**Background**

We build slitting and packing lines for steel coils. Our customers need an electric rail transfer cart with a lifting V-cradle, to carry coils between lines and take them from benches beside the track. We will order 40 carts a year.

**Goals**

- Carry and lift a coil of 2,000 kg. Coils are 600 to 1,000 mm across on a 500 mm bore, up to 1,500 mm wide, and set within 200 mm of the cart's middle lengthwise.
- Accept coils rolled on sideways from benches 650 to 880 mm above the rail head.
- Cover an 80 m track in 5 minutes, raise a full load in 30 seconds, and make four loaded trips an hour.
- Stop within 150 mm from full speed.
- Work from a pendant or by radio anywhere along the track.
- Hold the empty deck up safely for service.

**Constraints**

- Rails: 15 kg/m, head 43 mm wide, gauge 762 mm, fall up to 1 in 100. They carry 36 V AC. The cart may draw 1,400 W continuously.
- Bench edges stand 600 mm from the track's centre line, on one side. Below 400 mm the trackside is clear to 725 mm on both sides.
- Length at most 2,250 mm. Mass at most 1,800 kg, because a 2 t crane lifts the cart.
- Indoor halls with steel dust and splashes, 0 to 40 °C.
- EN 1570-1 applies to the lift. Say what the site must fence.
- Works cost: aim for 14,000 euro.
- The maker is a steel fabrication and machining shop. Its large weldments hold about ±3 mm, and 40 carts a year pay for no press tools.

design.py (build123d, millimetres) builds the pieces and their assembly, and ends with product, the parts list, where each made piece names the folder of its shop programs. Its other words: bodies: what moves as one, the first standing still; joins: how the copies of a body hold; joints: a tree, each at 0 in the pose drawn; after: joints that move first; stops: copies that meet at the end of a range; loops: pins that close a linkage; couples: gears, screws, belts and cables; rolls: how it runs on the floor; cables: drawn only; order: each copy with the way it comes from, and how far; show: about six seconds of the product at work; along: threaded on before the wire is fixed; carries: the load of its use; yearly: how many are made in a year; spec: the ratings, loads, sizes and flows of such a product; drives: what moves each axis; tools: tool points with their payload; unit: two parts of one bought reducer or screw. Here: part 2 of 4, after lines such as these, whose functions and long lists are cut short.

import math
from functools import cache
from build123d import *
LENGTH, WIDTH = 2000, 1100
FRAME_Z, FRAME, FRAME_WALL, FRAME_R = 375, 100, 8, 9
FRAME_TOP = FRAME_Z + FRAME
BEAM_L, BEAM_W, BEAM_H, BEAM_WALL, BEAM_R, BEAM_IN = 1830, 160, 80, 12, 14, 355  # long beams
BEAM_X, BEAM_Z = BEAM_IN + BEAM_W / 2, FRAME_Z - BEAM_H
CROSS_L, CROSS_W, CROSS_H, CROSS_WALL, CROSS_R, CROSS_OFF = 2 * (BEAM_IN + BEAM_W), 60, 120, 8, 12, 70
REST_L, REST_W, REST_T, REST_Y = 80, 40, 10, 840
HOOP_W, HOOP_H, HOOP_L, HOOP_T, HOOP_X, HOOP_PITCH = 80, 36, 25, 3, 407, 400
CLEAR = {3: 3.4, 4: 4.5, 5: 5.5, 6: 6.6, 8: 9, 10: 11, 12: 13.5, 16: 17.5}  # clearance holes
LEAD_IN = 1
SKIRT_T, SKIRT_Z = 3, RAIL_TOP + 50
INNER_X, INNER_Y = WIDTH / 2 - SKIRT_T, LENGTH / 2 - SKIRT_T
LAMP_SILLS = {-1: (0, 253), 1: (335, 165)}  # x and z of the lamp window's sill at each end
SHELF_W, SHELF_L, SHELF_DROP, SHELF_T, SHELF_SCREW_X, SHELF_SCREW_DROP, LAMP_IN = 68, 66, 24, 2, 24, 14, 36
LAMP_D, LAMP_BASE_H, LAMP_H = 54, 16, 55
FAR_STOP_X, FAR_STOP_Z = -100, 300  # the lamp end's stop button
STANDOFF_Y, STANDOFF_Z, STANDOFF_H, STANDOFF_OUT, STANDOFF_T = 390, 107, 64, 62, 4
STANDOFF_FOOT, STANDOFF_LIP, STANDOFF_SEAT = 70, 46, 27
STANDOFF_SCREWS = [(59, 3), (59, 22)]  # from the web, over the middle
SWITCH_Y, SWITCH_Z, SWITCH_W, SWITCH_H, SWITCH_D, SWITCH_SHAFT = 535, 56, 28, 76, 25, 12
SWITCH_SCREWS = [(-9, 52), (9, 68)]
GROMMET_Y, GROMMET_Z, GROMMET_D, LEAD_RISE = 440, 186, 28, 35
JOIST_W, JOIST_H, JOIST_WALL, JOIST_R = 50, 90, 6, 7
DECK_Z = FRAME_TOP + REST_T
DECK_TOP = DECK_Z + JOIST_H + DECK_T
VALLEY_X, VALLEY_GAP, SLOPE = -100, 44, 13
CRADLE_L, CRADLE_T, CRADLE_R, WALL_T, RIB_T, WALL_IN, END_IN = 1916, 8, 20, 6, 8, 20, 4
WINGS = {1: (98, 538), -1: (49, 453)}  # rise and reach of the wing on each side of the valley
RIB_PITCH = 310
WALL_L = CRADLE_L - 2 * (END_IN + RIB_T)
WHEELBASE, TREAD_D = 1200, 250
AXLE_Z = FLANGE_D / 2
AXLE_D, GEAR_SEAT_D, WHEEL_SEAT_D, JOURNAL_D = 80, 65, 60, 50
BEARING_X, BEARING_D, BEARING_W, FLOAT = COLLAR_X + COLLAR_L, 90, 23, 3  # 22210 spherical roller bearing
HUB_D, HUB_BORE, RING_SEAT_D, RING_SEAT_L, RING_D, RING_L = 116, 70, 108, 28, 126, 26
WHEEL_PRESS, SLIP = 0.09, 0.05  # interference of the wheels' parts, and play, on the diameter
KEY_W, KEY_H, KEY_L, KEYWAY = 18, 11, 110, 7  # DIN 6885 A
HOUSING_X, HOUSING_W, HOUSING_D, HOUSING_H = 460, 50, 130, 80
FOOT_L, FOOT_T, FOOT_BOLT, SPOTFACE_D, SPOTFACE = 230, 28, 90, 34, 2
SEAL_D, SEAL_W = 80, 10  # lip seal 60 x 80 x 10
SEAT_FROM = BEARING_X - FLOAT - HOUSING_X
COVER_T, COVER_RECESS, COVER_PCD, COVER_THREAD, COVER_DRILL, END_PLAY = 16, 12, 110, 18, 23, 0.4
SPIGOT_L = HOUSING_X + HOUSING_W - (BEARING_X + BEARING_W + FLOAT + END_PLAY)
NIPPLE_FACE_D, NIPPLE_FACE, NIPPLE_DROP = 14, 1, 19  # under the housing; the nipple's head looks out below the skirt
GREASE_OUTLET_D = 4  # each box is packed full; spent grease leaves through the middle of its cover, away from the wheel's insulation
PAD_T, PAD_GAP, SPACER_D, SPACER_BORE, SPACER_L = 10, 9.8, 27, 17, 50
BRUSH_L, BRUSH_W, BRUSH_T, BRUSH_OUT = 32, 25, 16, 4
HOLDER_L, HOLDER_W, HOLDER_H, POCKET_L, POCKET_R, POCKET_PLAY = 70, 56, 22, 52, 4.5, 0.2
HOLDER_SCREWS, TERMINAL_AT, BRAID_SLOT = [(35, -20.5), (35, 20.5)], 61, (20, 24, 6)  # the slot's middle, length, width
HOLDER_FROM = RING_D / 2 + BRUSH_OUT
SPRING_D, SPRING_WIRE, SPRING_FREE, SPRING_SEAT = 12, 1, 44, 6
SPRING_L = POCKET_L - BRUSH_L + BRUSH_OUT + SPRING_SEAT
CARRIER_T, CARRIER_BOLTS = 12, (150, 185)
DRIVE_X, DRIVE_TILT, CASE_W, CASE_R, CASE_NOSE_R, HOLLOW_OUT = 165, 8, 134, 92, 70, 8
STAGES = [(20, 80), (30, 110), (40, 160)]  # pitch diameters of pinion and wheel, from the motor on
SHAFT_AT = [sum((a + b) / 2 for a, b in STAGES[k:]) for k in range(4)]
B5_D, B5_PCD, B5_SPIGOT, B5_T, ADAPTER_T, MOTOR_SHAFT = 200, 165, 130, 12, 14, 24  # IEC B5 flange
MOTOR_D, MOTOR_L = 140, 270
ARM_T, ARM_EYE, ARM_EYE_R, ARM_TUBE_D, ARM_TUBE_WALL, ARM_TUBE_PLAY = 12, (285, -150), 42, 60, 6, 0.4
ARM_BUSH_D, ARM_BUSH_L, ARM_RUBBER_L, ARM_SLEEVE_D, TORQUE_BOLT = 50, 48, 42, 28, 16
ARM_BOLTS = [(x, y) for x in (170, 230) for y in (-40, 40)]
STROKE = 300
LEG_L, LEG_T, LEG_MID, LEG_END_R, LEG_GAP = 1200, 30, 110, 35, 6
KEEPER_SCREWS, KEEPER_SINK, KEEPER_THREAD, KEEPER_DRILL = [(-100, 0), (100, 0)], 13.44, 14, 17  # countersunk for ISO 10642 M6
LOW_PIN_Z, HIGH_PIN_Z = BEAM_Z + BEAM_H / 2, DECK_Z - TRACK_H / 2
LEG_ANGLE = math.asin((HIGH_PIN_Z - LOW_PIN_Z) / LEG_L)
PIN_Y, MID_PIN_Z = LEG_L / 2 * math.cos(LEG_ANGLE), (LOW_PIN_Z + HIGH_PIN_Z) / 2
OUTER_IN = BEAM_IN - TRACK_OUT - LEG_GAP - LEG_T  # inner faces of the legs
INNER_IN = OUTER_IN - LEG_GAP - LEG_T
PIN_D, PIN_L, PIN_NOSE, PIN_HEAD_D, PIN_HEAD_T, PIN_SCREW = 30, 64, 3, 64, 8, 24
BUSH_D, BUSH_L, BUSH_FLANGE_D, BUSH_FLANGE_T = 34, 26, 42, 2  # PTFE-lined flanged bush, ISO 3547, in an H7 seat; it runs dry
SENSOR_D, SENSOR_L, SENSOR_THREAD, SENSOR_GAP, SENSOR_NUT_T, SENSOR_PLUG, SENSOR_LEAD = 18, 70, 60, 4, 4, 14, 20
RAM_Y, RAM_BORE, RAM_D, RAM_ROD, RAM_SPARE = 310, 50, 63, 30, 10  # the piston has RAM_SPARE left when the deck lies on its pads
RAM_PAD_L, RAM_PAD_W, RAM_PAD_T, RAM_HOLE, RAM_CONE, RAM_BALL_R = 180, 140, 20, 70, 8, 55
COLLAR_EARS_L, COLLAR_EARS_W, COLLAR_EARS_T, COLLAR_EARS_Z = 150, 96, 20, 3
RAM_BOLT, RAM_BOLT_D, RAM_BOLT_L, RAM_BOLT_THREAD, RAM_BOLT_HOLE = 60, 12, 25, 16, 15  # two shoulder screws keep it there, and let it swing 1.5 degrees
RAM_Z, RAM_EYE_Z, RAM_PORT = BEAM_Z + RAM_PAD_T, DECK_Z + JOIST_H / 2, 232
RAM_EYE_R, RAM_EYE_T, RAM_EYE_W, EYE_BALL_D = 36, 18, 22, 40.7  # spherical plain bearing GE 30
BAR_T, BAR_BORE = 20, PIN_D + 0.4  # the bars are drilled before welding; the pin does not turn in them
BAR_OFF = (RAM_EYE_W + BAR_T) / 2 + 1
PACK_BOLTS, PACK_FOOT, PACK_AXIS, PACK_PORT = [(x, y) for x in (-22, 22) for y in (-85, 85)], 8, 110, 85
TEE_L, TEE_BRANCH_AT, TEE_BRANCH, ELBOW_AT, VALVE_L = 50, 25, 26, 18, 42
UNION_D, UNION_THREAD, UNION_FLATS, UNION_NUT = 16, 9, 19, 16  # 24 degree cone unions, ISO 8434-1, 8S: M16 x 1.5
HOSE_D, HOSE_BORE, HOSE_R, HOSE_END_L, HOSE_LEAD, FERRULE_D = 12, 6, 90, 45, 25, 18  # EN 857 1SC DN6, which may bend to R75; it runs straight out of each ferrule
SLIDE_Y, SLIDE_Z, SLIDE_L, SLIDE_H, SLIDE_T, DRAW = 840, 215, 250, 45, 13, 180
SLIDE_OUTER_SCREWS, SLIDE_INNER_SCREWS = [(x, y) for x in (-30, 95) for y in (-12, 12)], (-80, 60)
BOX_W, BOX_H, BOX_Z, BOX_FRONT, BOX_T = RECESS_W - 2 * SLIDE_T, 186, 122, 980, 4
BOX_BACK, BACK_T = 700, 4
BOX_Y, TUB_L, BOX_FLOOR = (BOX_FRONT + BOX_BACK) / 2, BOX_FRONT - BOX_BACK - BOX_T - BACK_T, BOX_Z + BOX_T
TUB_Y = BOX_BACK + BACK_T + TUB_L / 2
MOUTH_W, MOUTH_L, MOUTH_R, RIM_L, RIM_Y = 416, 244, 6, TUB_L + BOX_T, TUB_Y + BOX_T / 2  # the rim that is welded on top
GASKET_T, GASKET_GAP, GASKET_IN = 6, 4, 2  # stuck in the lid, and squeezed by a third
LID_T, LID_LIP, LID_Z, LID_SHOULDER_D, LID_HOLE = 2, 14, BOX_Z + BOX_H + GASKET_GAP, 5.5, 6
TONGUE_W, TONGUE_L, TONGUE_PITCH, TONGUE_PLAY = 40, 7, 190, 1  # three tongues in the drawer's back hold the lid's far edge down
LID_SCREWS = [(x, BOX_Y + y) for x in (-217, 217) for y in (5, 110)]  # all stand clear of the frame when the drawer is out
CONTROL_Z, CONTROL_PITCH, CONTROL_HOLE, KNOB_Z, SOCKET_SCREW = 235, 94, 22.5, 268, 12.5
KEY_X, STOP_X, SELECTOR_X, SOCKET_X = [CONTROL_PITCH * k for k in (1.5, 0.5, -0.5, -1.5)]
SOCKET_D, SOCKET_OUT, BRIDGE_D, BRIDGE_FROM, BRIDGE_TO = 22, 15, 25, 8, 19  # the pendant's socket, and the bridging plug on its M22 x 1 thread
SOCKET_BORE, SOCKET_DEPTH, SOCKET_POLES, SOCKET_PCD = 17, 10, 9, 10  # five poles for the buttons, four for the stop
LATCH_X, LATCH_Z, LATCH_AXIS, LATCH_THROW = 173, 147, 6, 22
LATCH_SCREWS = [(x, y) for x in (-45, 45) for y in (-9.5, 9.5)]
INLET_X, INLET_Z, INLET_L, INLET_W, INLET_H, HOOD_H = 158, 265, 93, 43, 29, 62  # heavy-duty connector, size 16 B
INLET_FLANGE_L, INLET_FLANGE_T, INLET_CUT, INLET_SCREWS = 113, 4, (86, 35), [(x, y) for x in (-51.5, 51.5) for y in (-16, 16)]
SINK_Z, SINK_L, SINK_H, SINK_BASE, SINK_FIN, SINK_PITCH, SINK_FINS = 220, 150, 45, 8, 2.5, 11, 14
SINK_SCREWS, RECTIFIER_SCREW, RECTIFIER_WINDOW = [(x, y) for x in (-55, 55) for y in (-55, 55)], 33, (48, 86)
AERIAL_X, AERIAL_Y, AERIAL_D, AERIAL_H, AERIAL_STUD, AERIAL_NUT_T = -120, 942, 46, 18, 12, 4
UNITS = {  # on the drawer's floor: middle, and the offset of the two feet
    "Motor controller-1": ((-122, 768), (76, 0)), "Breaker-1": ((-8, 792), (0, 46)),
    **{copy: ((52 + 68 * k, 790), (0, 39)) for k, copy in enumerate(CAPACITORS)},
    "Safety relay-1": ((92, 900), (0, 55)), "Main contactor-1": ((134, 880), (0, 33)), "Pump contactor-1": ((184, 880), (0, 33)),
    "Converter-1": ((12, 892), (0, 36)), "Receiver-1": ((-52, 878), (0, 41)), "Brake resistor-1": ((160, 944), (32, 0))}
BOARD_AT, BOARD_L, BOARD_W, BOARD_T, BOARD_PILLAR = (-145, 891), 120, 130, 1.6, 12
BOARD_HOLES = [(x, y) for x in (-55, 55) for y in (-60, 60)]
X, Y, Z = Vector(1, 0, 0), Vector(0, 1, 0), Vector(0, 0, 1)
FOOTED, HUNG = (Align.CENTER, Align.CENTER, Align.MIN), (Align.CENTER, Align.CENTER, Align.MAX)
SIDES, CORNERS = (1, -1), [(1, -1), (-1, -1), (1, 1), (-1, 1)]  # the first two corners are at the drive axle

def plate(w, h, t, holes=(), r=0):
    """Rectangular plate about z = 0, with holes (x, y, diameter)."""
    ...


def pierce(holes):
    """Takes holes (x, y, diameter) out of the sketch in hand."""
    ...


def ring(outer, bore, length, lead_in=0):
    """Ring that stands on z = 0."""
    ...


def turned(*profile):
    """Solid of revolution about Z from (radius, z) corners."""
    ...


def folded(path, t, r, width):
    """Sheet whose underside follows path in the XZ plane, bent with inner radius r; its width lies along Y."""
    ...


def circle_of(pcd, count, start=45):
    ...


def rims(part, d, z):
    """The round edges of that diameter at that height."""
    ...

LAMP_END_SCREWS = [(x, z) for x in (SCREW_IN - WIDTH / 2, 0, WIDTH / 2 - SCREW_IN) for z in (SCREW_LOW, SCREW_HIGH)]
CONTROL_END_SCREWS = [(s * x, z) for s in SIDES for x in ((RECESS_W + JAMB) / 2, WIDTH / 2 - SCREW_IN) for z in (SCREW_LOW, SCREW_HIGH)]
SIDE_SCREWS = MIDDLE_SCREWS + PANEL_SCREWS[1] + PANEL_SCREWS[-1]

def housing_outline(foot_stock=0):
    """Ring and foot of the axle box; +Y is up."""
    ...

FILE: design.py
def make_bearing_housing():
    with BuildPart() as p:
        extrude(housing_outline(), HOUSING_W)
        Hole(SEAL_D / 2)
        with Locations((0, 0, HOUSING_W)):
            Hole(BEARING_D / 2, HOUSING_W - SEAT_FROM)  # H7
            with Locations(*circle_of(COVER_PCD, 4)):
                Hole(4, COVER_THREAD)  # M8
                Hole(3.4, COVER_DRILL)
        chamfer(rims(p.part, BEARING_D, HOUSING_W) + rims(p.part, SEAL_D, 0), LEAD_IN)
        with Locations(Plane.XZ.offset(FOOT_T + SPOTFACE - HOUSING_H)), Locations(*[(s * FOOT_BOLT, HOUSING_W / 2) for s in SIDES]):
            CounterBoreHole(SPACER_D / 2, SPOTFACE_D / 2, SPOTFACE, 2 * FOOT_T)  # H7
        with Locations(Plane((0, -HOUSING_D / 2, HOUSING_W / 2), z_dir=-Y)):  # M6 for the nipple, into the bearing's grease groove
            CounterBoreHole(3, NIPPLE_FACE_D / 2, NIPPLE_FACE, HOUSING_D / 2)
    return p.part


def make_bearing_cover():
    with BuildPart() as p:
        Cylinder(HOUSING_D / 2, COVER_T, align=FOOTED)
        Cylinder((BEARING_D - 2 * SLIP) / 2, SPIGOT_L, align=HUNG)
        with Locations((0, 0, COVER_RECESS)):
            Cylinder(SEAL_D / 2, SPIGOT_L + COVER_RECESS, align=HUNG, mode=Mode.SUBTRACT)
        chamfer(rims(p.part, HOUSING_D, COVER_T) + rims(p.part, BEARING_D - 2 * SLIP, -SPIGOT_L), LEAD_IN)
        with Locations(*circle_of(COVER_PCD, 4)):
            Hole(CLEAR[8] / 2)
        Hole(GREASE_OUTLET_D / 2)
    return p.part


def make_rubber_pad():
    return plate(FOOT_L, HOUSING_W, PAD_T, [(s * FOOT_BOLT, 0, SPACER_D + 2) for s in SIDES], r=5)


def make_pad_spacer():
    return ring(SPACER_D - SLIP, SPACER_BORE, SPACER_L, LEAD_IN / 2)


def make_torque_arm():
    """In the reducer's frame: the axle is at the origin."""
    (x0, y0), (x1, y1), (eye_x, eye_y) = ARM_BOLTS[0], ARM_BOLTS[-1], ARM_EYE
    edge = 20
    with BuildPart() as p:
        with BuildSketch() as outline:
            Polygon((x0 - edge, y1 + edge), (x0 - edge, y0 - edge), (eye_x - ARM_EYE_R / 2, eye_y - ARM_EYE_R), (eye_x + ARM_EYE_R, eye_y - ARM_EYE_R),
                    (eye_x + ARM_EYE_R, eye_y + ARM_EYE_R), (x1 + edge, y1 + edge), align=None)
            fillet(outline.vertices().filter_by(lambda v: v.Y > eye_y), 16)
            fillet(outline.vertices().filter_by(lambda v: v.Y < eye_y), ARM_EYE_R - 2)
            pierce([(eye_x, eye_y, ARM_TUBE_D + ARM_TUBE_PLAY), *[(x, y, CLEAR[10]) for x, y in ARM_BOLTS]])
        extrude(amount=ARM_T)
    return p.part


def make_torque_eye():
    """Welded through the arm, then reamed for the bush, which it backs over its whole length."""
    with BuildPart() as p:
        Cylinder(ARM_TUBE_D / 2, ARM_RUBBER_L)
        Hole(ARM_BUSH_D / 2)  # H7
        chamfer(rims(p.part, ARM_BUSH_D, ARM_RUBBER_L / 2), LEAD_IN)
    return p.part


# ================================================================ current pickup
def make_brush_carrier():
    """The axle is at the origin, +X points to the cart's end, +Y is up."""
    bolt_y, (near, far) = LOW_PIN_Z - AXLE_Z, CARRIER_BOLTS
    half = HOLDER_W / 2 + 4
    with BuildPart() as p:
        with BuildSketch() as outline:
            Polygon((HOLDER_FROM, -half), (HOLDER_FROM + HOLDER_L, -half), (far + 15, half), (far + 15, bolt_y + 25), (near - 15, bolt_y + 25),
                    (near - 15, 2 * half), (near - 15 - half, half), (HOLDER_FROM, half), align=None)
            fillet(outline.vertices(), 8)
            pierce([(u, bolt_y, CLEAR[8]) for u in CARRIER_BOLTS])
            pierce([(HOLDER_FROM + x, y, 6) for x, y in HOLDER_SCREWS])  # M6
        extrude(amount=CARRIER_T / 2, both=True)
    return p.part


def make_brush_holder():
    """The pocket is open toward the slip ring (x = 0) and toward the carrier (z = 0), which closes it."""
    middle, length, width = BRAID_SLOT
    with BuildPart() as p:
        Box(HOLDER_L, HOLDER_W, HOLDER_H, align=(Align.MIN, Align.CENTER, Align.MIN))
        with BuildSketch():
            RectangleRounded(2 * POCKET_L, BRUSH_W + POCKET_PLAY, POCKET_R)
        extrude(amount=BRUSH_T + POCKET_PLAY, mode=Mode.SUBTRACT)
        with BuildSketch(), Locations((middle, 0)):
            SlotOverall(length, width)
        extrude(amount=HOLDER_H, mode=Mode.SUBTRACT)
        with Locations(*HOLDER_SCREWS):
            Hole(CLEAR[6] / 2)
        with Locations((TERMINAL_AT, 0)):
            Hole(3)  # M6 terminal
    return p.part


def make_brush_spring():
    return ring(SPRING_D, SPRING_D - 2 * SPRING_WIRE, SPRING_L)


# ================================================================ control drawer
def feet(unit):
    (x, y), (dx, dy) = UNITS[unit]
    return [(x - dx, y - dy), (x + dx, y + dy)]


PANEL_H = BOX_H - BOX_T
PANEL_Z = BOX_Z + PANEL_H / 2
TUB_PATH = [(-BOX_W / 2, PANEL_H), (-BOX_W / 2, 0), (BOX_W / 2, 0), (BOX_W / 2, PANEL_H)]
PILLARS_AT = [(BOARD_AT[0] + x, BOARD_AT[1] + y) for x, y in BOARD_HOLES]
FEET = [foot for unit in UNITS for foot in feet(unit)]


def make_drawer_tub():
    with BuildPart() as p:
        add(folded(TUB_PATH, BOX_T, BOX_T, TUB_L))
        with Locations(*[(x, y - TUB_Y, BOX_T) for x, y in FEET]):
            Hole(2, BOX_T)  # M4
        with Locations(*[(x, y - TUB_Y, BOX_T) for x, y in PILLARS_AT]):
            Hole(2.1, BOX_T)  # the shank of an M3 clinch standoff
        with Locations(Plane.YZ), Locations(*[(SLIDE_Y + u - TUB_Y, SLIDE_Z - BOX_Z) for u in SLIDE_INNER_SCREWS]):
            Hole(CLEAR[4] / 2)
    return p.part


def mouth_frame(inset, t, screw_hole):
    """Flat frame round the drawer's mouth, about z = 0."""
    with BuildPart() as p:
        with BuildSketch():
            RectangleRounded(BOX_W - 2 * inset, RIM_L - 2 * inset, 1 + inset)
            RectangleRounded(MOUTH_W, MOUTH_L, MOUTH_R, mode=Mode.SUBTRACT)
            pierce([(x, y - RIM_Y, screw_hole) for x, y in LID_SCREWS])
        extrude(amount=t / 2, both=True)
    return p.part


def make_drawer_rim():
    return mouth_frame(0, BOX_T, 4)  # M4


def make_lid_gasket():
    return mouth_frame(GASKET_IN, GASKET_T, LID_HOLE)


SOCKET_SCREWS = [(a * SOCKET_SCREW, b * SOCKET_SCREW) for a, b in CORNERS]


def make_control_panel():
    holes = [(x, CONTROL_Z, CONTROL_HOLE) for x in (KEY_X, STOP_X, SELECTOR_X, SOCKET_X)] + [(0, KNOB_Z, CLEAR[8])]
    holes += [(SOCKET_X + u, CONTROL_Z + v, 3) for u, v in SOCKET_SCREWS] + [(LATCH_X + u, LATCH_Z + v, 3) for u, v in LATCH_SCREWS]  # M3
    return plate(BOX_W, PANEL_H, BOX_T, [(x, z - PANEL_Z, d) for x, z, d in holes], r=2)


def make_gland_plate():
    """The drawer's back, with slots for the lid's tongues above the gasket; the rectifier looks in through the window."""
    slot_top = LID_Z + LID_T - PANEL_Z
    with BuildPart() as p:
        with BuildSketch():
            with Locations((0, -PANEL_H / 2)):
                RectangleRounded(BOX_W, PANEL_H / 2 + slot_top + 2 * BACK_T, 2, align=(Align.CENTER, Align.MIN))
            with Locations((0, slot_top - BACK_T / 2)), GridLocations(TONGUE_PITCH, 0, 3, 1):
                RectangleRounded(TONGUE_W + 4 * TONGUE_PLAY, BACK_T, TONGUE_PLAY, mode=Mode.SUBTRACT)
            with Locations(*[(s * INLET_X, INLET_Z - PANEL_Z) for s in SIDES]):
                RectangleRounded(*INLET_CUT, 3, mode=Mode.SUBTRACT)
            with Locations((0, SINK_Z - PANEL_Z)):
                RectangleRounded(*RECTIFIER_WINDOW, 3, mode=Mode.SUBTRACT)
            pierce([(s * INLET_X + x, INLET_Z - PANEL_Z + y, 4) for s in SIDES for x, y in INLET_SCREWS])  # M4
            pierce([(x, SINK_Z - PANEL_Z + y, CLEAR[4]) for x, y in SINK_SCREWS])
        extrude(amount=BACK_T / 2, both=True)
    return p.part


LID_FRONT, LID_BACK = BOX_FRONT + 0.5 - BOX_Y, BOX_BACK + BACK_T + TONGUE_PLAY - TONGUE_L - BOX_Y
LID_PATH = [(LID_BACK, 0), (LID_FRONT, 0), (LID_FRONT, -LID_LIP)]


def lid_notches():
    """What is cut away beside the tongues, whose tips lie on the Y axis."""
    with BuildSketch() as notches:
        Rectangle(2 * TONGUE_L, 2 * BOX_W)
        with GridLocations(0, TONGUE_PITCH, 1, 3):
            Rectangle(2 * TONGUE_L, TONGUE_W, mode=Mode.SUBTRACT)
    return notches.sketch


def make_drawer_lid():
    """X lies along the cart."""
    with BuildPart() as p:
        add(folded(LID_PATH, LID_T, LID_T, BOX_W))
        extrude(Pos(LID_BACK, 0) * lid_notches(), LID_T, both=True, mode=Mode.SUBTRACT)
        with Locations(*[(y - BOX_Y, x) for x, y in LID_SCREWS]):
            Hole(LID_HOLE / 2)
        with Locations((AERIAL_Y - BOX_Y, -AERIAL_X)):
            Hole(CLEAR[12] / 2)
    return p.part


def sink_outline():
    """Section of the extrusion: the base's face is at z = 0, and the fins stand below it."""
    fins = [(SINK_PITCH * (k - (SINK_FINS - 1) / 2) + side * SINK_FIN / 2, -depth) for k in range(SINK_FINS)
            for side, depth in ((-1, SINK_BASE), (-1, SINK_H), (1, SINK_H), (1, SINK_BASE))]
    return [(fins[0][0], 0), *fins[1:-1], (fins[-1][0], 0)]


def make_heat_sink():
    with BuildPart() as p:
        with BuildSketch(Plane.XZ):
            Polygon(*sink_outline(), align=None)
        extrude(amount=SINK_L / 2, both=True)
        with Locations(*SINK_SCREWS, *[(0, s * RECTIFIER_SCREW) for s in SIDES]):
            Hole(2, SINK_BASE)  # M4, between the fins
    return p.part


def make_relay_board():
    with BuildPart() as p:
        with BuildSketch():
            Rectangle(BOARD_L, BOARD_W)
            pierce([(x, y, 3.2) for x, y in BOARD_HOLES])
        extrude(amount=BOARD_T)
    return p.part


# ================================================================ standard parts
HEXAGONS = {6: (10, 4, 5.2), 8: (13, 5.3, 6.8), 10: (16, 6.4, 5), 12: (18, 7.5, 6), 16: (24, 10, 14.8)}  # across flats, head, nut (M10, M12: thin)
PAN_HEADS = {3: (5.6, 2.4), 4: (8, 3.1), 5: (9.5, 3.7), 6: (12, 4.6)}
SOCKET_HEADS = {4: (7, 3), 6: (10, 5), 8: (13, 6), 10: (16, 8), 12: (18, 10)}  # head, key
LOCK_NUTS = {4: (7, 3.2, 5), 5: (8, 4.7, 6.2)}  # across flats, hexagon, over the insert
WASHERS = {8: (24, 8.4, 2), 16: (30, 17, 3)}


def hexagon(flats, height):
    with BuildPart() as p:
        with BuildSketch():
            RegularPolygon(flats / 2, 6, major_radius=False)
        extrude(amount=height)
    return p.part


@cache
def hex_bolt(d, length):
    with BuildPart() as p:
        add(hexagon(*HEXAGONS[d][:2]))
        Cylinder(d / 2, length, align=HUNG)
        chamfer(rims(p.part, d, -length), 0.6)
    return p.part


@cache
def socket_screw(d, length):
    head, key = SOCKET_HEADS[d]
    with BuildPart() as p:
        Cylinder(head / 2, d, align=FOOTED)
        Cylinder(d / 2, length, align=HUNG)
        chamfer(rims(p.part, d, -length) + rims(p.part, head, d), 0.5)
        with Locations((0, 0, d / 2)):
            add(hexagon(key, d), mode=Mode.SUBTRACT)
    return p.part


@cache
def pan_screw(d, length):
    head, height = PAN_HEADS[d]
    with BuildPart() as p:
        Cylinder(head / 2, height, align=FOOTED)
        fillet(rims(p.part, head, height), height / 2)
        Cylinder(d / 2, length, align=HUNG)
        chamfer(rims(p.part, d, -length), 0.4)
        with Locations((0, 0, height)), PolarLocations(0, 2, angular_range=180):
            Box(0.5 * head, 0.2 * d, height, mode=Mode.SUBTRACT)
    return p.part


@cache
def nut(d):
    with BuildPart() as p:
        add(hexagon(HEXAGONS[d][0], HEXAGONS[d][2]))
        Hole(d / 2)
    return p.part


@cache
def lock_nut(d):
    flats, height, collar = LOCK_NUTS[d]
    with BuildPart() as p:
        add(hexagon(flats, height))
        Cylinder(flats / 2 - 0.25, collar, align=FOOTED)
        Hole(d / 2)
    return p.part


def washer(d):
    return ring(*WASHERS[d])


def make_keeper_screw():
    with BuildPart() as p:
        add(turned((0, 0), (KEEPER_SINK / 2, 0), (3, 3 - KEEPER_SINK / 2), (3, -15.4), (2.4, -16), (0, -16)))
        with Locations((0, 0, -2.6)):
            add(hexagon(4, 3), mode=Mode.SUBTRACT)
    return p.part


def make_shoulder_screw():
    """z = 0 under its head."""
    with BuildPart() as p:
        Cylinder(9, 9, align=FOOTED)
        Cylinder(RAM_BOLT_D / 2, RAM_BOLT_L, align=HUNG)
        Cylinder(5, RAM_BOLT_L + RAM_BOLT_THREAD, align=HUNG)
        chamfer(rims(p.part, 10, -RAM_BOLT_L - RAM_BOLT_THREAD), 0.6)
        with Locations((0, 0, 4)):
            add(hexagon(6, 6), mode=Mode.SUBTRACT)
    return p.part


LID_SHOULDER, LID_THREAD = LID_T + GASKET_GAP, 6


def make_lid_screw():
    """z = 0 under its head. The shoulder seats on the drawer's rim, and sets the gasket's squeeze."""
    with BuildPart() as p:
        Cylinder(4.25, 2.4, align=FOOTED)
        Cylinder(LID_SHOULDER_D / 2, LID_SHOULDER, align=HUNG)
        Cylinder(2, LID_SHOULDER + LID_THREAD, align=HUNG)
        chamfer(rims(p.part, 4, -LID_SHOULDER - LID_THREAD), 0.4)
        with Locations((0, 0, 2.4)):
            Box(9, 1.2, 2.4, mode=Mode.SUBTRACT)
    return p.part


def make_pivot_bush():
    """z = 0 under its flange."""
    with BuildPart() as p:
        Cylinder(BUSH_FLANGE_D / 2, BUSH_FLANGE_T, align=FOOTED)
        Cylinder(BUSH_D / 2, BUSH_L - BUSH_FLANGE_T, align=HUNG)
        Hole(PIN_D / 2)
        chamfer(rims(p.part, BUSH_D, BUSH_FLANGE_T - BUSH_L) + rims(p.part, PIN_D, BUSH_FLANGE_T) + rims(p.part, PIN_D, BUSH_FLANGE_T - BUSH_L), LEAD_IN / 2)
    return p.part


def make_axle_key():
    with BuildPart() as p:
        with BuildSketch():
            SlotOverall(KEY_L, KEY_W)
        extrude(amount=KEY_H)
    return p.part


RACE_R = 40.5


def make_bearing_inner_ring():
    with BuildPart() as p:
        with Locations((0, 0, BEARING_W / 2)):
            Sphere(RACE_R - 0.02)
            Box(BEARING_D, BEARING_D, BEARING_W - 4, mode=Mode.INTERSECT)
            Cylinder(30, BEARING_W)
        Hole(JOURNAL_D / 2)
    return p.part


def make_bearing_outer_ring():
    with BuildPart() as p:
        Cylinder(BEARING_D / 2, BEARING_W, align=FOOTED)
        chamfer(p.edges().filter_by(GeomType.CIRCLE), 0.8)
        with Locations((0, 0, BEARING_W / 2)):
            Sphere(RACE_R, mode=Mode.SUBTRACT)
    return p.part


def make_lip_seal():
    lip, case = WHEEL_SEAT_D / 2, SEAL_D / 2
    return turned((lip + 1, 0), (case, 0), (case, SEAL_W), (case - 2, SEAL_W), (case - 2, 2), (lip + 3, 2), (lip + 3, SEAL_W - 1), (lip, SEAL_W - 1), (lip, SEAL_W - 3))


def make_grease_nipple():
    """Angled; its head looks along +X."""
    with BuildPart() as p:
        Box(9, 9, NIPPLE_DROP + 4.5, align=FOOTED)
        Cylinder(3, 5.5, align=HUNG)
        with Locations(Plane((0, 0, NIPPLE_DROP), z_dir=X)):
            add(turned((0, 0), (2.4, 0), (2.4, 10), (3.25, 11.5), (2.2, 14), (0, 14)))
    return p.part


def make_carbon_brush():
    """Bedded to the slip ring; in the holder's frame."""
    with BuildPart() as p:
        with Locations((BRUSH_L - BRUSH_OUT, 0, POCKET_PLAY / 2)):
            Box(BRUSH_L + 2, BRUSH_W, BRUSH_T, align=(Align.MAX, Align.CENTER, Align.MIN))
        with Locations((-HOLDER_FROM, 0)):
            Hole(RING_D / 2)
        with Locations(Plane((BRUSH_L - BRUSH_OUT, 0, (BRUSH_T + POCKET_PLAY) / 2), z_dir=X)):
            Hole(SPRING_D / 2 + 0.1, SPRING_SEAT)
    return p.part


LUG_T, LUG_L = 1.5, 32


def make_cable_lug():
    with BuildPart() as p:
        with BuildSketch():
            with Locations((5, 0)):
                SlotOverall(22, 12)
            Circle(3.2, mode=Mode.SUBTRACT)
        extrude(amount=LUG_T)
        with BuildSketch(Plane.YZ.offset(13)), Locations((0, 4)):
            Circle(4)
            Circle(2.3, mode=Mode.SUBTRACT)
        extrude(amount=LUG_L - 13)
    return p.part


# ================================================================ reducer and brake motor, bought
# The reducer's frame: Z along the axle, z = 0 on the motor's side, +X toward the motor. Gears are drawn at their pitch circles
GEAR_FACES = [(44, 62), (18, 40), (68, 112)]
CASE_IN, CASE_OUT, HOLLOW_D, QUILL_D, LAYSHAFT_D = 14, 116, 85, 38, 25


def case_outline(inset):
    big, small, span = CASE_R - inset, CASE_NOSE_R - inset, SHAFT_AT[0]
    lean = math.asin((big - small) / span)
    u, v = math.sin(lean), math.cos(lean)
    with BuildSketch() as outline:
        with BuildLine():
            ThreePointArc((big * u, big * v), (-big, 0), (big * u, -big * v))
            ThreePointArc((span + small * u, small * v), (span + small, 0), (span + small * u, -small * v))
            for s in SIDES:
                Line((big * u, s * big * v), (span + small * u, s * small * v))
        make_face()
    return outline.sketch


def make_reducer_case():
    with BuildPart() as p:
        extrude(case_outline(0), CASE_W)
        fillet(p.edges().filter_by(Axis.Z, reverse=True).group_by(Axis.Z)[-1], 6)
        with Locations((0, 0, CASE_W / 2)):
            Cylinder(60, CASE_W + HOLLOW_OUT)
        with Locations((SHAFT_AT[0], 0)):
            Cylinder(B5_D / 2, ADAPTER_T, align=HUNG)
        extrude(Pos(Z=CASE_IN) * case_outline(9), CASE_OUT - CASE_IN, mode=Mode.SUBTRACT)
        Hole(HOLLOW_D / 2)
        with Locations(*[(x, 0, CASE_OUT + 8) for x in SHAFT_AT[1:3]]):
            Cylinder(LAYSHAFT_D / 2, CASE_OUT - CASE_IN + 16, align=HUNG, mode=Mode.SUBTRACT)
        with Locations((SHAFT_AT[0], 0, -ADAPTER_T)):
            Cylinder(QUILL_D / 2, ADAPTER_T + CASE_IN + 1, align=FOOTED, mode=Mode.SUBTRACT)
            Cylinder(B5_SPIGOT / 2, 4, align=FOOTED, mode=Mode.SUBTRACT)
            Cylinder(QUILL_D / 2 + 4, 8, align=FOOTED, mode=Mode.SUBTRACT)
            with Locations(*circle_of(B5_PCD, 4)):
                Cylinder(5, ADAPTER_T, align=FOOTED, mode=Mode.SUBTRACT)
        with Locations(*[(x, y, CASE_W) for x, y in ARM_BOLTS]):
            Hole(5, 16)
        with Locations(Plane.XZ.offset(76)), Locations((SHAFT_AT[2], CASE_W / 2)):  # filler and breather
            add(hexagon(22, 18))
    return p.part


def shaft_with_gears(d, start, end, gears):
    with BuildPart() as p:
        for size, (low, high) in [(d, (start, end)), *gears]:
            with Locations((0, 0, low)):
                Cylinder((size - SLIP) / 2, high - low, align=FOOTED)
    return p.part


def make_reducer_output():
    with BuildPart() as p:
        add(shaft_with_gears(HOLLOW_D, -HOLLOW_OUT, CASE_W + HOLLOW_OUT, [(STAGES[2][1], GEAR_FACES[2]), (HOLLOW_D + 10, (CASE_IN + 0.1, 16)), (HOLLOW_D + 10, (112, CASE_OUT - 0.1))]))
        Hole(GEAR_SEAT_D / 2)
        Box(GEAR_SEAT_D / 2 + 4.4, KEY_W + 0.04, 3 * CASE_W, align=(Align.MIN, Align.CENTER, Align.CENTER), mode=Mode.SUBTRACT)
    return p.part


def layshaft(stage):
    return shaft_with_gears(LAYSHAFT_D, CASE_IN - 7.9, CASE_OUT + 7.9, [(STAGES[stage - 1][1], GEAR_FACES[stage - 1]), (STAGES[stage][0], GEAR_FACES[stage])])


def make_reducer_first_layshaft():
    return layshaft(1)


def make_reducer_second_layshaft():
    return layshaft(2)


def make_reducer_input():
    with BuildPart() as p:
        add(shaft_with_gears(STAGES[0][0], 0, GEAR_FACES[0][1], [(QUILL_D, (4 - ADAPTER_T, 42)), *[(QUILL_D + 6, span) for span in ((4 - ADAPTER_T, 7.9 - ADAPTER_T), (CASE_IN + 0.1, 17))]]))
        with Locations((0, 0, 38)):
            Cylinder(MOTOR_SHAFT / 2, 60, align=HUNG, mode=Mode.SUBTRACT)
            Box(MOTOR_SHAFT / 2 + 3.3, 8, 60, align=(Align.MIN, Align.CENTER, Align.MAX), mode=Mode.SUBTRACT)
    return p.part


# The motor's frame: z = 0 on its flange, the shaft toward +Z, -Y up.
BRAKE_Z, BRAKE_LEAD, TAIL_D, COWL_L, MOTOR_BOX = -MOTOR_L, -35, 20, 95, (0, -92, -160)


def make_motor_frame():
    r = MOTOR_D / 2
    with BuildPart() as p:
        add(turned((12.5, 3.5), (B5_SPIGOT / 2 - 0.02, 3.5), (B5_SPIGOT / 2 - 0.02, 0), (B5_D / 2, 0), (B5_D / 2, -B5_T), (r, -B5_T), (r, -MOTOR_L), (12.5, -MOTOR_L),
                   (12.5, 20 - MOTOR_L), (r - 8, 20 - MOTOR_L), (r - 8, -180), (46, -180), (46, -50), (r - 8, -50), (r - 8, -20), (12.5, -20)))
        with Locations(MOTOR_BOX):  # terminal box and its gland
            Box(76, 50, 80)
            with Locations((0, -6, -40)):
                Cylinder(13, 20, align=HUNG)
        with Locations((0, 0, -215)), PolarLocations(r + 2, 2), Locations(Rot(0, 90, 0)):  # brush caps
            Cylinder(14, 14)
        with Locations(*circle_of(B5_PCD, 4)):
            Hole(CLEAR[10] / 2, B5_T)
    return p.part


def make_motor_armature():
    with BuildPart() as p:
        add(shaft_with_gears(TAIL_D, BRAKE_Z - 86, 0, [(MOTOR_SHAFT, (0, 50)), (25, (-MOTOR_L, 0)), (32, (20.1 - MOTOR_L, -20.1)), (90, (-180, -50)), (76, (-195, -35)), (56, (-235, -195))]))
        with Locations((MOTOR_SHAFT / 2 - 4, 0, 26)):
            Box(7, 7.96, 40, align=(Align.MIN, Align.CENTER, Align.CENTER))
    return p.part


def make_brake_body():
    """Friction plate, pressure plate and coil body on three spacers; z = 0 on the motor's tail."""
    with BuildPart() as p:
        for top, t, bore in ((0, 3, 40), (-11, 7, 44), (-18, 34, 40)):
            with Locations((0, 0, top - t)):
                add(ring(124, bore, t))
        with Locations((0, 0, -3)), PolarLocations(55, 3):
            Cylinder(5, 8, align=HUNG)
    return p.part


def make_brake_disc():
    bore = (TAIL_D - SLIP) / 2
    return turned((bore, -1), (17, -1), (17, -3), (47, -3), (47, -11), (17, -11), (17, -20), (bore, -20))


def make_motor_fan():
    with BuildPart() as p:
        with Locations((0, 0, -68)):
            Cylinder(16, 18, align=HUNG)
            Cylinder(60, 2, align=HUNG)
            with PolarLocations(37, 8):
                Box(45, 2, 18, align=HUNG)
        Hole((TAIL_D - SLIP) / 2)
    return p.part


def make_fan_cowl():
    r = MOTOR_D / 2
    with BuildPart() as p:
        add(turned((r, 15), (r + 1.5, 15), (r + 1.5, 8 - COWL_L), (r - 6, -COWL_L), (0, -COWL_L), (0, 1.5 - COWL_L), (r - 6.5, 1.5 - COWL_L), (r, 8.5 - COWL_L)))
        with BuildSketch(Plane.XY.offset(-COWL_L)), PolarLocations(38, 12):
            SlotOverall(36, 7)
        extrude(amount=2, mode=Mode.SUBTRACT)
        with Locations(Plane.YZ.offset(-r)), Locations((0, BRAKE_LEAD)):  # for the brake's lead
            Cylinder(5, 10, mode=Mode.SUBTRACT)
    return p.part


# ================================================================ hydraulics, bought
PISTON_Z, PISTON_L = -212, 40

def make_cylinder_barrel():
    """z = 0 on top of its pad; the port looks toward -X."""
    top = DECK_Z - 5 - RAM_Z
    with BuildPart() as p:
        with Locations((0, 0, RAM_BALL_R * math.sqrt(2) - RAM_HOLE / 2 - RAM_CONE)):  # the ball collar touches the cone all round
            Sphere(RAM_BALL_R)
        split(bisect_by=Plane.XY.offset(COLLAR_EARS_Z), keep=Keep.BOTTOM)
        with Locations((0, 0, top)):
            Cylinder(RAM_D / 2, top + RAM_Z - SKIRT_Z, align=HUNG)
        with Locations((0, 0, COLLAR_EARS_Z + COLLAR_EARS_T / 2)):
            add(plate(COLLAR_EARS_L, COLLAR_EARS_W, COLLAR_EARS_T, [(s * RAM_BOLT, 0, 10) for s in SIDES], r=30))  # M10
        with Locations((0, 0, PISTON_Z - RAM_SPARE)):
            Cylinder(RAM_BORE / 2, RAM_SPARE + PISTON_L + STROKE, align=FOOTED, mode=Mode.SUBTRACT)
        Cylinder(RAM_ROD / 2, top, align=FOOTED, mode=Mode.SUBTRACT)
        with Locations((0, 0, -RAM_PORT)):
            Cylinder(4, 20, align=FOOTED, mode=Mode.SUBTRACT)
            with Locations(Plane((-RAM_D / 2, 0, 0), z_dir=-X)):
                Hole(9, 14)  # M18 x 1.5
                Hole(4, RAM_D / 2 + 4)
    return p.part


def make_cylinder_rod():
    neck, eye = DECK_Z - 2 - RAM_Z, RAM_EYE_Z - RAM_Z
    with BuildPart() as p:
        add(shaft_with_gears(RAM_ROD, PISTON_Z, neck, [(RAM_BORE, (PISTON_Z, PISTON_Z + PISTON_L))]))
        with BuildSketch(Plane.XZ), Locations((0, eye)):
            Circle(RAM_EYE_R)
            Rectangle(RAM_ROD - 8, eye - neck, align=(Align.CENTER, Align.MAX))
        extrude(amount=RAM_EYE_T / 2, both=True)
        with Locations((0, 0, eye)), Locations(Plane.XZ):
            Sphere(EYE_BALL_D / 2, mode=Mode.SUBTRACT)
    return p.part


def make_eye_ball():
    with BuildPart() as p:
        Sphere((EYE_BALL_D - SLIP) / 2)
        Box(EYE_BALL_D, EYE_BALL_D, RAM_EYE_W, mode=Mode.INTERSECT)
        Hole(PIN_D / 2)
    return p.part


def make_burst_valve():
    with BuildPart() as p:
        add(hexagon(22, 30))
        Cylinder(9, 12, align=HUNG)
        Cylinder(UNION_D / 2, VALVE_L, align=FOOTED)
        Hole(4)
    return p.part


def make_power_pack():
    """Manifold on its foot: the motor toward +X, the tank with the gear pump toward -X, the lowering valve's coil on top."""
    with BuildPart() as p:
        with Locations((0, 0, PACK_FOOT / 2)):
            add(plate(70, 200, PACK_FOOT, [(x, y, CLEAR[8]) for x, y in PACK_BOLTS], r=6))
        Box(70, 130, PACK_AXIS + 65, align=FOOTED)
        with Locations((0, 0, PACK_AXIS + 65)):
            Cylinder(19, 55, align=FOOTED)
            with Locations((0, -42)):  # relief valve
                add(hexagon(22, 30))
        with Locations(Plane((0, 65, PACK_AXIS), z_dir=Y)):  # pressure port
            add(hexagon(27, PACK_PORT - 65))
        with Locations(Plane((0, PACK_PORT, PACK_AXIS), z_dir=Y)):
            Hole(9, 14)  # M18 x 1.5
        with Locations(Plane((35, 0, PACK_AXIS), z_dir=X)):
            add(turned((0, 0), (62, 0), (62, 14), (57, 14), (57, 150), (59, 150), (59, 166), (52, 172), (0, 172)))
        with Locations((130, 0, PACK_AXIS + 70)):  # terminal box
            Box(50, 56, 34)
        with Locations(Plane((-35, 0, PACK_AXIS), z_dir=-X)):
            add(turned((0, 0), (62, 0), (62, 12), (75, 25), (75, 225), (60, 240), (0, 240)))
        with Locations((-225, 0, PACK_AXIS + 70)):  # filler and breather
            Cylinder(16, 26, align=FOOTED)
    return p.part


def make_hose_tee():
    """Screwed into the pump's port; one hose leaves its branch along +X, and its run takes the elbow."""
    with BuildPart() as p:
        add(hexagon(24, 8))
        Cylinder(9, 12, align=HUNG)
        Cylinder(9, TEE_L - UNION_THREAD - 3, align=FOOTED)
        Cylinder(UNION_D / 2, TEE_L, align=FOOTED)
        with Locations(Plane((0, 0, TEE_BRANCH_AT), z_dir=X)):
            Cylinder(UNION_D / 2, TEE_BRANCH, align=FOOTED)
            Cylinder(3.5, TEE_BRANCH, align=FOOTED, mode=Mode.SUBTRACT)
        Hole(4)
    return p.part


def union_nut():
    """Swivel nut, drawn up on a stud that ends at z = 0; the cone inside is left flat"""
    with BuildPart() as p:
        with Locations((0, 0, -UNION_THREAD)):
            add(hexagon(UNION_FLATS, UNION_NUT))
        Cylinder(UNION_D / 2, UNION_THREAD, align=HUNG, mode=Mode.SUBTRACT)
    return p.part


def make_hose_elbow():
    """Turns the second hose along +X, beside the first."""
    with BuildPart() as p:
        add(union_nut())
        Cylinder(6, ELBOW_AT, align=FOOTED)
        with Locations(Plane((0, 0, ELBOW_AT), z_dir=X)):
            Box(17, 17, 17)
            Cylinder(UNION_D / 2, TEE_BRANCH, align=FOOTED)
            Cylinder(HOSE_BORE / 2, TEE_BRANCH, align=FOOTED, mode=Mode.SUBTRACT)
        Cylinder(3.5, ELBOW_AT + 4, align=FOOTED, mode=Mode.SUBTRACT)
    return p.part


def make_hose_end():
    """Nut, nipple and crimped ferrule."""
    with BuildPart() as p:
        add(union_nut())
        Cylinder(HOSE_D / 2, HOSE_END_L, align=FOOTED)
        with Locations((0, 0, HOSE_END_L)):
            Cylinder(FERRULE_D / 2, 30, align=HUNG)
        Hole(HOSE_BORE / 2)
    return p.part


def make_torque_bush():
    """Rubber bonded between two steel sleeves. The inner one is the longer, so that the bolt clamps it alone."""
    with BuildPart() as p:
        with Locations((0, 0, (ARM_BUSH_L - ARM_RUBBER_L) / 2)):
            add(ring(ARM_BUSH_D, ARM_SLEEVE_D - 2, ARM_RUBBER_L, LEAD_IN / 2))
        add(ring(ARM_SLEEVE_D, TORQUE_BOLT + 0.2, ARM_BUSH_L))
    return p.part


def make_lift_sensor():
    """Its face is at z = 0; the angled plug leads off along +X."""
    with BuildPart() as p:
        Cylinder(SENSOR_D / 2, SENSOR_THREAD, align=FOOTED)
        Cylinder(SENSOR_PLUG / 2 + 0.5, SENSOR_L + SENSOR_PLUG / 2, align=FOOTED)
        with Locations(Plane((0, 0, SENSOR_L), z_dir=X)):
            Cylinder(SENSOR_PLUG / 2 - 1, SENSOR_LEAD, align=FOOTED)
    return p.part


def make_sensor_nut():
    with BuildPart() as p:
        add(hexagon(24, SENSOR_NUT_T))
        Hole(SENSOR_D / 2)
    return p.part


# ================================================================ lamps, switches and fittings, bought
def make_lamp_base():
    return turned((0, -14), (5, -14), (5, 0), (LAMP_D / 2, 0), (LAMP_D / 2, LAMP_BASE_H), (0, LAMP_BASE_H))


def make_lamp_dome():
    r, height = LAMP_D / 2 - 1, LAMP_H - LAMP_BASE_H
    with BuildPart() as p:
        Cylinder(r, height, align=FOOTED)
        fillet(rims(p.part, 2 * r, height), 8)
        with Locations(*[(0, 0, z) for z in (7, 14, 21)]):  # ribs of the lens
            add(ring(2 * r + 1.6, r, 3))
        Cylinder(r - 3, height - 5, align=FOOTED, mode=Mode.SUBTRACT)
    return p.part


def make_limit_switch():
    """Its back lies on z = 0, the head is at y = 0 and the gland on top."""
    with BuildPart() as p:
        with BuildSketch():
            with Locations((0, (SWITCH_H + 24) / 2)):
                RectangleRounded(SWITCH_W, SWITCH_H - 24, 2)
            Rectangle(SWITCH_W - 6, 25, align=(Align.CENTER, Align.MIN))
            pierce([(x, y, CLEAR[4]) for x, y in SWITCH_SCREWS])
        extrude(amount=SWITCH_D)
        with Locations((0, SWITCH_SHAFT, SWITCH_D)):
            Cylinder(8, 6, align=FOOTED)
        with Locations(Plane((0, SWITCH_H, SWITCH_D / 2), z_dir=Y)):
            add(hexagon(17, 5))
            Cylinder(7, 14, align=FOOTED)
    return p.part


def make_switch_lever():
    """The adjustable arm and its roller, about the switch's shaft."""
    with BuildPart() as p:
        Cylinder(7, 12, align=FOOTED)
        with BuildSketch(Plane.XY.offset(6)), Locations((0, 12)):
            SlotOverall(84, 7, rotation=90)
        extrude(amount=3)
        with Locations((0, -26, 9)):
            Cylinder(9, 7, align=FOOTED)
    return p.part


def make_grommet():
    r, half = GROMMET_D / 2, SKIRT_T / 2
    return turned((10, -half - 2), (r + 3, -half - 2), (r + 3, -half), (r, -half), (r, half), (r + 3, half), (r + 3, half + 2), (10, half + 2))


# One-piece panel switches: z = 0 on the panel's face, with an M22 x 1.5 neck and the contacts behind it.
NECK_L, SWITCH_BACK = 15, 42
NECK = [(0, -SWITCH_BACK), (9, -SWITCH_BACK), (9, -NECK_L), (11, -NECK_L), (11, 0)]


def make_stop_button():
    return turned(*NECK, (14.5, 0), (14.5, 6), (10, 7), (10, 16), (20, 17), (20, 24), (17, 27), (10, 29), (0, 30))


def make_selector_switch():
    with BuildPart() as p:
        add(turned(*NECK, (15, 0), (15, 8), (13, 10), (0, 10)))
    return p.part


def make_selector_handle():
    with BuildPart() as p:
        Cylinder(11, 3, align=FOOTED)
        with BuildSketch():
            SlotOverall(25, 8, rotation=70)
        extrude(amount=16)
    return p.part


def make_key_switch():
    with BuildPart() as p:
        add(turned(*NECK, (14, 0), (14, 3), (10, 5), (10, 9), (0, 9)))
        with Locations((0, 0, 9)):
            Box(2, 7, 18, align=HUNG, mode=Mode.SUBTRACT)
    return p.part


def make_keys():
    """The key in the lock, with its ring and the spare one hanging from it; +Y is up."""
    with BuildPart() as p:
        with BuildSketch(Plane.YZ):
            with Locations((0, 1)):
                Rectangle(7, 20)
            with Locations((0, 19)):
                Circle(10)
            with Locations((-15, 22)):
                Circle(10)
                Circle(8.5, mode=Mode.SUBTRACT)
            with Locations((-31, 22)):
                Circle(9)
            with Locations((-48, 22)):
                Rectangle(22, 6)
        extrude(amount=1, both=True)
    return p.part


def make_panel_nut():
    with BuildPart() as p:
        with Locations((0, 0, -5)):
            add(hexagon(27, 5))
        Hole(11)
    return p.part


def make_aerial():
    with BuildPart() as p:
        Cylinder(AERIAL_D / 2, AERIAL_H, align=FOOTED)
        fillet(rims(p.part, AERIAL_D, AERIAL_H), 8)
        Cylinder(6, AERIAL_STUD, align=HUNG)
    return p.part


def make_aerial_nut():
    with BuildPart() as p:
        add(hexagon(17, AERIAL_NUT_T))
        Hole(6)
    return p.part


def make_drawer_inlet():
    """Bulkhead housing with its pin insert and the lever that locks the hood; z = 0 on the drawer's back."""
    with BuildPart() as p:
        with Locations((0, 0, INLET_FLANGE_T / 2)):
            add(plate(INLET_FLANGE_L, INLET_W, INLET_FLANGE_T, [(x, y, CLEAR[4]) for x, y in INLET_SCREWS], r=3))
        with BuildSketch():
            RectangleRounded(INLET_L, INLET_W, 5)
        extrude(amount=INLET_H)
        Box(INLET_CUT[0] - 8, INLET_CUT[1] - 2, 12, align=HUNG)
        with Locations((0, 0, INLET_H)):
            Box(INLET_CUT[0] - 8, INLET_CUT[1] - 2, 15, align=HUNG, mode=Mode.SUBTRACT)
            with Locations(*[(s * (INLET_L + 2) / 2, 0) for s in SIDES]):  # the lever's two claws and its grip
                Box(2, 16, 24)
            with Locations((0, -INLET_W / 2 - 3, -8)):
                Box(INLET_L - 20, 6, 8)
    return p.part


def make_cable_hood():
    """Hood with its socket insert; a side's cables leave its top through one seal."""
    with BuildPart() as p:
        with BuildSketch(Plane.XY.offset(INLET_H)):
            RectangleRounded(INLET_L, INLET_W, 5)
        extrude(amount=HOOD_H)
        fillet(p.edges().group_by(Axis.Z)[-1], 3)
        with Locations((0, 0, INLET_H)):
            Box(INLET_CUT[0] - 8.2, INLET_CUT[1] - 2.2, 14, align=HUNG)
    return p.part


def make_pendant_socket():
    with BuildPart() as p:
        with Locations((0, 0, 1)):
            add(plate(33, 33, 2, [(x, y, CLEAR[3]) for x, y in SOCKET_SCREWS], r=4))
        Cylinder(SOCKET_D / 2, 2 * SOCKET_OUT)
        with Locations((0, 0, SOCKET_OUT)):
            Hole(SOCKET_BORE / 2, SOCKET_DEPTH)
            with Locations((0, SOCKET_BORE / 2)):  # key
                Box(2, 3, SOCKET_DEPTH, align=HUNG)
            with PolarLocations(SOCKET_PCD / 2, SOCKET_POLES):  # the live contacts are sleeves, sunk in the insert
                Hole(0.8, SOCKET_DEPTH + 6)
    return p.part


def make_bridging_plug():
    """Screwed on the socket in place of the pendant, it links both stop channels. In the socket's frame."""
    with BuildPart() as p:
        with Locations((0, 0, BRIDGE_TO)):
            Cylinder(BRIDGE_D / 2, BRIDGE_TO - BRIDGE_FROM, align=HUNG)
        chamfer(rims(p.part, BRIDGE_D, BRIDGE_TO), LEAD_IN)
        with Locations((0, 0, SOCKET_OUT)):
            Cylinder(SOCKET_D / 2, SOCKET_OUT, align=HUNG, mode=Mode.SUBTRACT)
            Cylinder(SOCKET_BORE / 2 - 0.1, SOCKET_DEPTH - 0.5, align=HUNG)
            with Locations((0, SOCKET_BORE / 2)):  # keyway
                Box(2.4, 3.4, SOCKET_DEPTH, align=HUNG, mode=Mode.SUBTRACT)
            with PolarLocations(SOCKET_PCD / 2, SOCKET_POLES):
                Cylinder(0.75, SOCKET_DEPTH + 5, align=HUNG)
    return p.part


def make_star_knob():
    with BuildPart() as p:
        with BuildSketch(Plane.XY.offset(12)):
            Circle(20)
            with PolarLocations(23, 7):
                Circle(6.5, mode=Mode.SUBTRACT)
        extrude(amount=12)
        Cylinder(9, 12, align=FOOTED)
        Cylinder(4, 14, align=HUNG)
    return p.part


LATCH_KNOB = -5


def make_latch_body():
    with BuildPart() as p:
        with Locations((0, 0, 0.75)):
            add(plate(110, 26, 1.5, [(x, y, CLEAR[3]) for x, y in LATCH_SCREWS], r=3))
        with Locations(Plane((0, 0, LATCH_AXIS), z_dir=X)):
            Cylinder(5.5, 110)
            Hole(4.1)
        with BuildSketch(Plane.XY.offset(LATCH_AXIS)), Locations((LATCH_KNOB - LATCH_THROW / 2, 0)):
            SlotCenterToCenter(LATCH_THROW, 5)
        extrude(amount=10, mode=Mode.SUBTRACT)
    return p.part


def make_latch_bolt():
    with BuildPart() as p:
        with Locations(Plane((27, 0, LATCH_AXIS), z_dir=X)):
            Cylinder(4, 116)
        chamfer(p.edges().filter_by(GeomType.CIRCLE), LEAD_IN)
        with Locations((LATCH_KNOB, 0, LATCH_AXIS)):
            add(turned((0, 0), (2.45, 0), (2.45, 9), (5, 11), (5, 15), (3, 17), (0, 17)))
    return p.part


SLIDE_STOP = 15 - SLIDE_L / 2


def make_slide_rail():
    """The fixed member; z = 0 is the drawer's side."""
    with BuildPart() as p:
        with Locations((0, 0, SLIDE_T)):
            Box(SLIDE_L, SLIDE_H, SLIDE_T - 2, align=HUNG)
        with Locations((0, 0, 4)):
            Box(SLIDE_L, SLIDE_H - 7, 4.5, align=FOOTED, mode=Mode.SUBTRACT)
            Box(SLIDE_L, SLIDE_H - 15, 4, align=HUNG, mode=Mode.SUBTRACT)
        with BuildSketch(), Locations((SLIDE_STOP + DRAW / 2, 0)):
            SlotCenterToCenter(DRAW, 6)
        extrude(amount=SLIDE_T, mode=Mode.SUBTRACT)
        with Locations(*[(x, y, SLIDE_T) for x, y in SLIDE_OUTER_SCREWS]):
            Hole(2, 4.5)
    return p.part


def make_slide_runner():
    with BuildPart() as p:
        Box(SLIDE_L, SLIDE_H - 16, 5, align=FOOTED)
        with Locations((0, 0, 4.1)):
            Box(SLIDE_L, SLIDE_H - 7.1, 4.2, align=FOOTED)
        with Locations((SLIDE_STOP, 0)):
            Cylinder(2.95, SLIDE_T - 1, align=FOOTED)
        with Locations(*[(x, 0) for x in SLIDE_INNER_SCREWS]):
            Hole(2)
    return p.part


# Switchgear on the drawer's floor: the body's sizes, and its terminals about its middle
BODIES = {"Motor controller": (136, 90, 45), "Breaker": (36, 78, 68), "Capacitor": (65, 65, 105), "Main contactor": (42, 50, 62),
          "Pump contactor": (42, 50, 62), "Converter": (58, 58, 28), "Receiver": (48, 68, 34), "Rectifier": (40, 52, 26), "Brake resistor": (50, 22, 16),
          "Safety relay": (23, 98, 114)}
TERMINALS = {"Motor controller": {"M": (55, 20), "B+": (25, 30), "B-": (25, -20), "control": (-50, 0), "R": (0, 30)},
             "Breaker": {"in A": (9, -28), "in B": (-9, -28), "out A": (9, 28), "out B": (-9, 28)},
             "Capacitor": {"+": (0, 14), "-": (0, -14)}, "Brake resistor": {"in": (16, 0)},
             "Main contactor": {"in": (-11, -10), "out": (11, -10), "coil": (6, 16), "mirror": (-11, 16)},
             "Pump contactor": {"in +": (11, -14), "in -": (11, 2), "out": (-11, 0), "coil": (6, 16), "mirror": (-11, 16)},
             "Safety relay": {"board": (0, -36), "feedback": (0, -12), "chain out": (0, 12), "chain in": (0, 36)},
             "Converter": {"in +": (15, -15), "in -": (-5, -15), "out": (-15, 15)},
             "Receiver": {"out": (-10, -20), "aerial": (12, -20), "stop in": (-10, 15), "stop out": (12, 15), "mode": (1, -2)},
             "Rectifier": {"A": (-11, 15), "B": (-11, -15), "+": (11, 15), "-": (11, -15)}}
FOOT_PLATE, STUD_H = 3, 6


@cache
def switchgear(unit):
    w, d, h = BODIES[unit]
    dx, dy = (0, RECTIFIER_SCREW) if unit == "Rectifier" else UNITS[f"{unit}-1"][1]
    with BuildPart() as p:
        with Locations((0, 0, FOOT_PLATE / 2)):
            add(plate(2 * dx + 12 if dx else w, 2 * dy + 12 if dy else d, FOOT_PLATE, [(s * dx, s * dy, CLEAR[4]) for s in SIDES], r=3))
        with BuildSketch():
            Circle(w / 2 - 0.5) if unit == "Capacitor" else RectangleRounded(w - 1, d - 1, 3)
        extrude(amount=h)
        with Locations(*[(x, y, h) for x, y in TERMINALS[unit].values()]):
            Cylinder(5, STUD_H, align=FOOTED)
        if unit == "Breaker":
            with Locations((0, 0, h)):
                Box(w - 8, 10, 12, align=FOOTED)
    return p.part


# ================================================================ where the copies stand
HALF_TURN = Rot(0, 0, 180)


def at(origin, z=Z, x=None):
    return Plane(origin, x_dir=x or (Y if abs(Vector(z).X) > 0.9 else X), z_dir=z).location


def upright(origin, along):
    """For a plate that stands on edge: its X along that way, its Y up."""
    return at(origin, along.cross(Z), along)


def both(place):
    return [place, HALF_TURN * place]


def spots(frames, points, z=0):
    return [frame * Pos(x, y, z) for frame in frames for x, y in points]


def hubs(x, corners=CORNERS):
    """On the axles, x from the middle: Z outward, Y up."""
    return [at((sx * x, sy * WHEELBASE / 2, AXLE_Z), X * sx, Y * sx) for sx, sy in corners]


def where(place):
    return tuple(place.position)


FRAME_MID, BEAM_MID, DECK_MID = FRAME_Z + FRAME / 2, BEAM_Z + BEAM_H / 2, DECK_Z + JOIST_H / 2
CROSS_YS = [s * RAM_Y + t * CROSS_OFF for s in (-1, 1) for t in (-1, 1)]
BAR_YS = [s * RAM_Y + t * BAR_OFF for s in (-1, 1) for t in (-1, 1)]
REST_PADS = [at((s * (WIDTH - JOIST_W) / 2, y, FRAME_TOP + REST_T / 2), x=Y) for s in SIDES for y in (-REST_Y, 0, REST_Y)]
HOOPS = [at((s * HOOP_X, HOOP_PITCH * k, FRAME_Z + HOOP_H), -Z) for s in SIDES for k in (-1.5, -0.5, 0.5, 1.5)]
CORNER_POSTS = [Pos(sx * INNER_X, sy * INNER_Y, SKIRT_Z) * Rot(0, 0, turn) for (sx, sy), turn in zip(CORNERS, (90, 0, 180, 270))]

# Skirts
SKIRT_X, SKIRT_Y = (WIDTH - SKIRT_T) / 2, (LENGTH - SKIRT_T) / 2
SKIRT_SCREWS = [at((x, end * LENGTH / 2, SKIRT_Z + z), Y * end) for end, screws in ((-1, LAMP_END_SCREWS), (1, CONTROL_END_SCREWS)) for x, z in screws]
SKIRT_SCREWS += [at((s * WIDTH / 2, y, SKIRT_Z + z), X * s) for s in SIDES for y, z in SIDE_SCREWS]
SHELVES = [at((x, end * LENGTH / 2, sill + SHELF_T), x=Y * -end) for end, (x, sill) in LAMP_SILLS.items()]
LAMPS = spots(SHELVES, [(LAMP_IN, 0)], SHELF_T)
FAR_STOP = upright((FAR_STOP_X, -LENGTH / 2, FAR_STOP_Z), X)
STANDOFFS = both(at((WIDTH / 2, STANDOFF_Y, STANDOFF_Z), Y, X))
SWITCHES = [turn * at((WIDTH / 2 + out, y, SWITCH_Z), X) for turn in both(Pos()) for out, y in ((STANDOFF_OUT, STANDOFF_Y + STANDOFF_SEAT), (0, SWITCH_Y))]
BRACKET_SCREWS = [shelf * at((-SHELF_T, s * SHELF_SCREW_X, -SHELF_SCREW_DROP), -X) for shelf in SHELVES for s in SIDES]
STANDOFF_SEATS = [bracket * at((STANDOFF_T, -v, u), X) for bracket in STANDOFFS for u, v in STANDOFF_SCREWS]
BRACKET_NUTS = [seat * at((0, 0, -t - SKIRT_T), -Z) for seats, t in ((BRACKET_SCREWS, SHELF_T), (STANDOFF_SEATS, STANDOFF_T)) for seat in seats]
SWITCH_NUTS = [switch * at((x, y, -t), -Z) for switch, t in zip(SWITCHES, 2 * (STANDOFF_T, SKIRT_T)) for x, y in SWITCH_SCREWS]

# Cradle
RIB_YS = [RIB_PITCH * k for k in range(-2, 3)]
END_YS = [s * (WALL_L + RIB_T) / 2 for s in (-1, 1)]


def on_wing(side, u=0, y=0, z=0):
    return (VALLEY_X + side * (VALLEY_GAP / 2 + u), y, DECK_TOP + z)


def wall_place(side):
    rise, reach = WINGS[side]
    return upright(on_wing(side, reach - WALL_IN - WALL_T / 2, z=rise / 2), Y)


# Scissor: the inner legs rise toward +Y, the outer ones fall
INNER_WAY, OUTER_WAY = [Vector(0, math.cos(LEG_ANGLE), s * math.sin(LEG_ANGLE)) for s in SIDES]


def on_leg(way, x, along=0):
    """Z points inward, from the leg to the head of a pin."""
    return at(Vector(x, 0, MID_PIN_Z) + way * along, X * -math.copysign(1, x), way)


PINS = [on_leg(way, s * x, along) for s in SIDES for way, x, along in ((INNER_WAY, INNER_IN, 0), (OUTER_WAY, OUTER_IN, -LEG_L / 2), (INNER_WAY, INNER_IN, LEG_L / 2))]
PINS += [at((VALLEY_X, s * (RAM_Y - BAR_OFF - BAR_T / 2), RAM_EYE_Z), Y * -s) for s in (-1, 1)]
FOOT_PINS = [on_leg(way, s * x, along) for s in SIDES for way, x, along in ((INNER_WAY, INNER_IN, -LEG_L / 2), (OUTER_WAY, OUTER_IN, LEG_L / 2))]
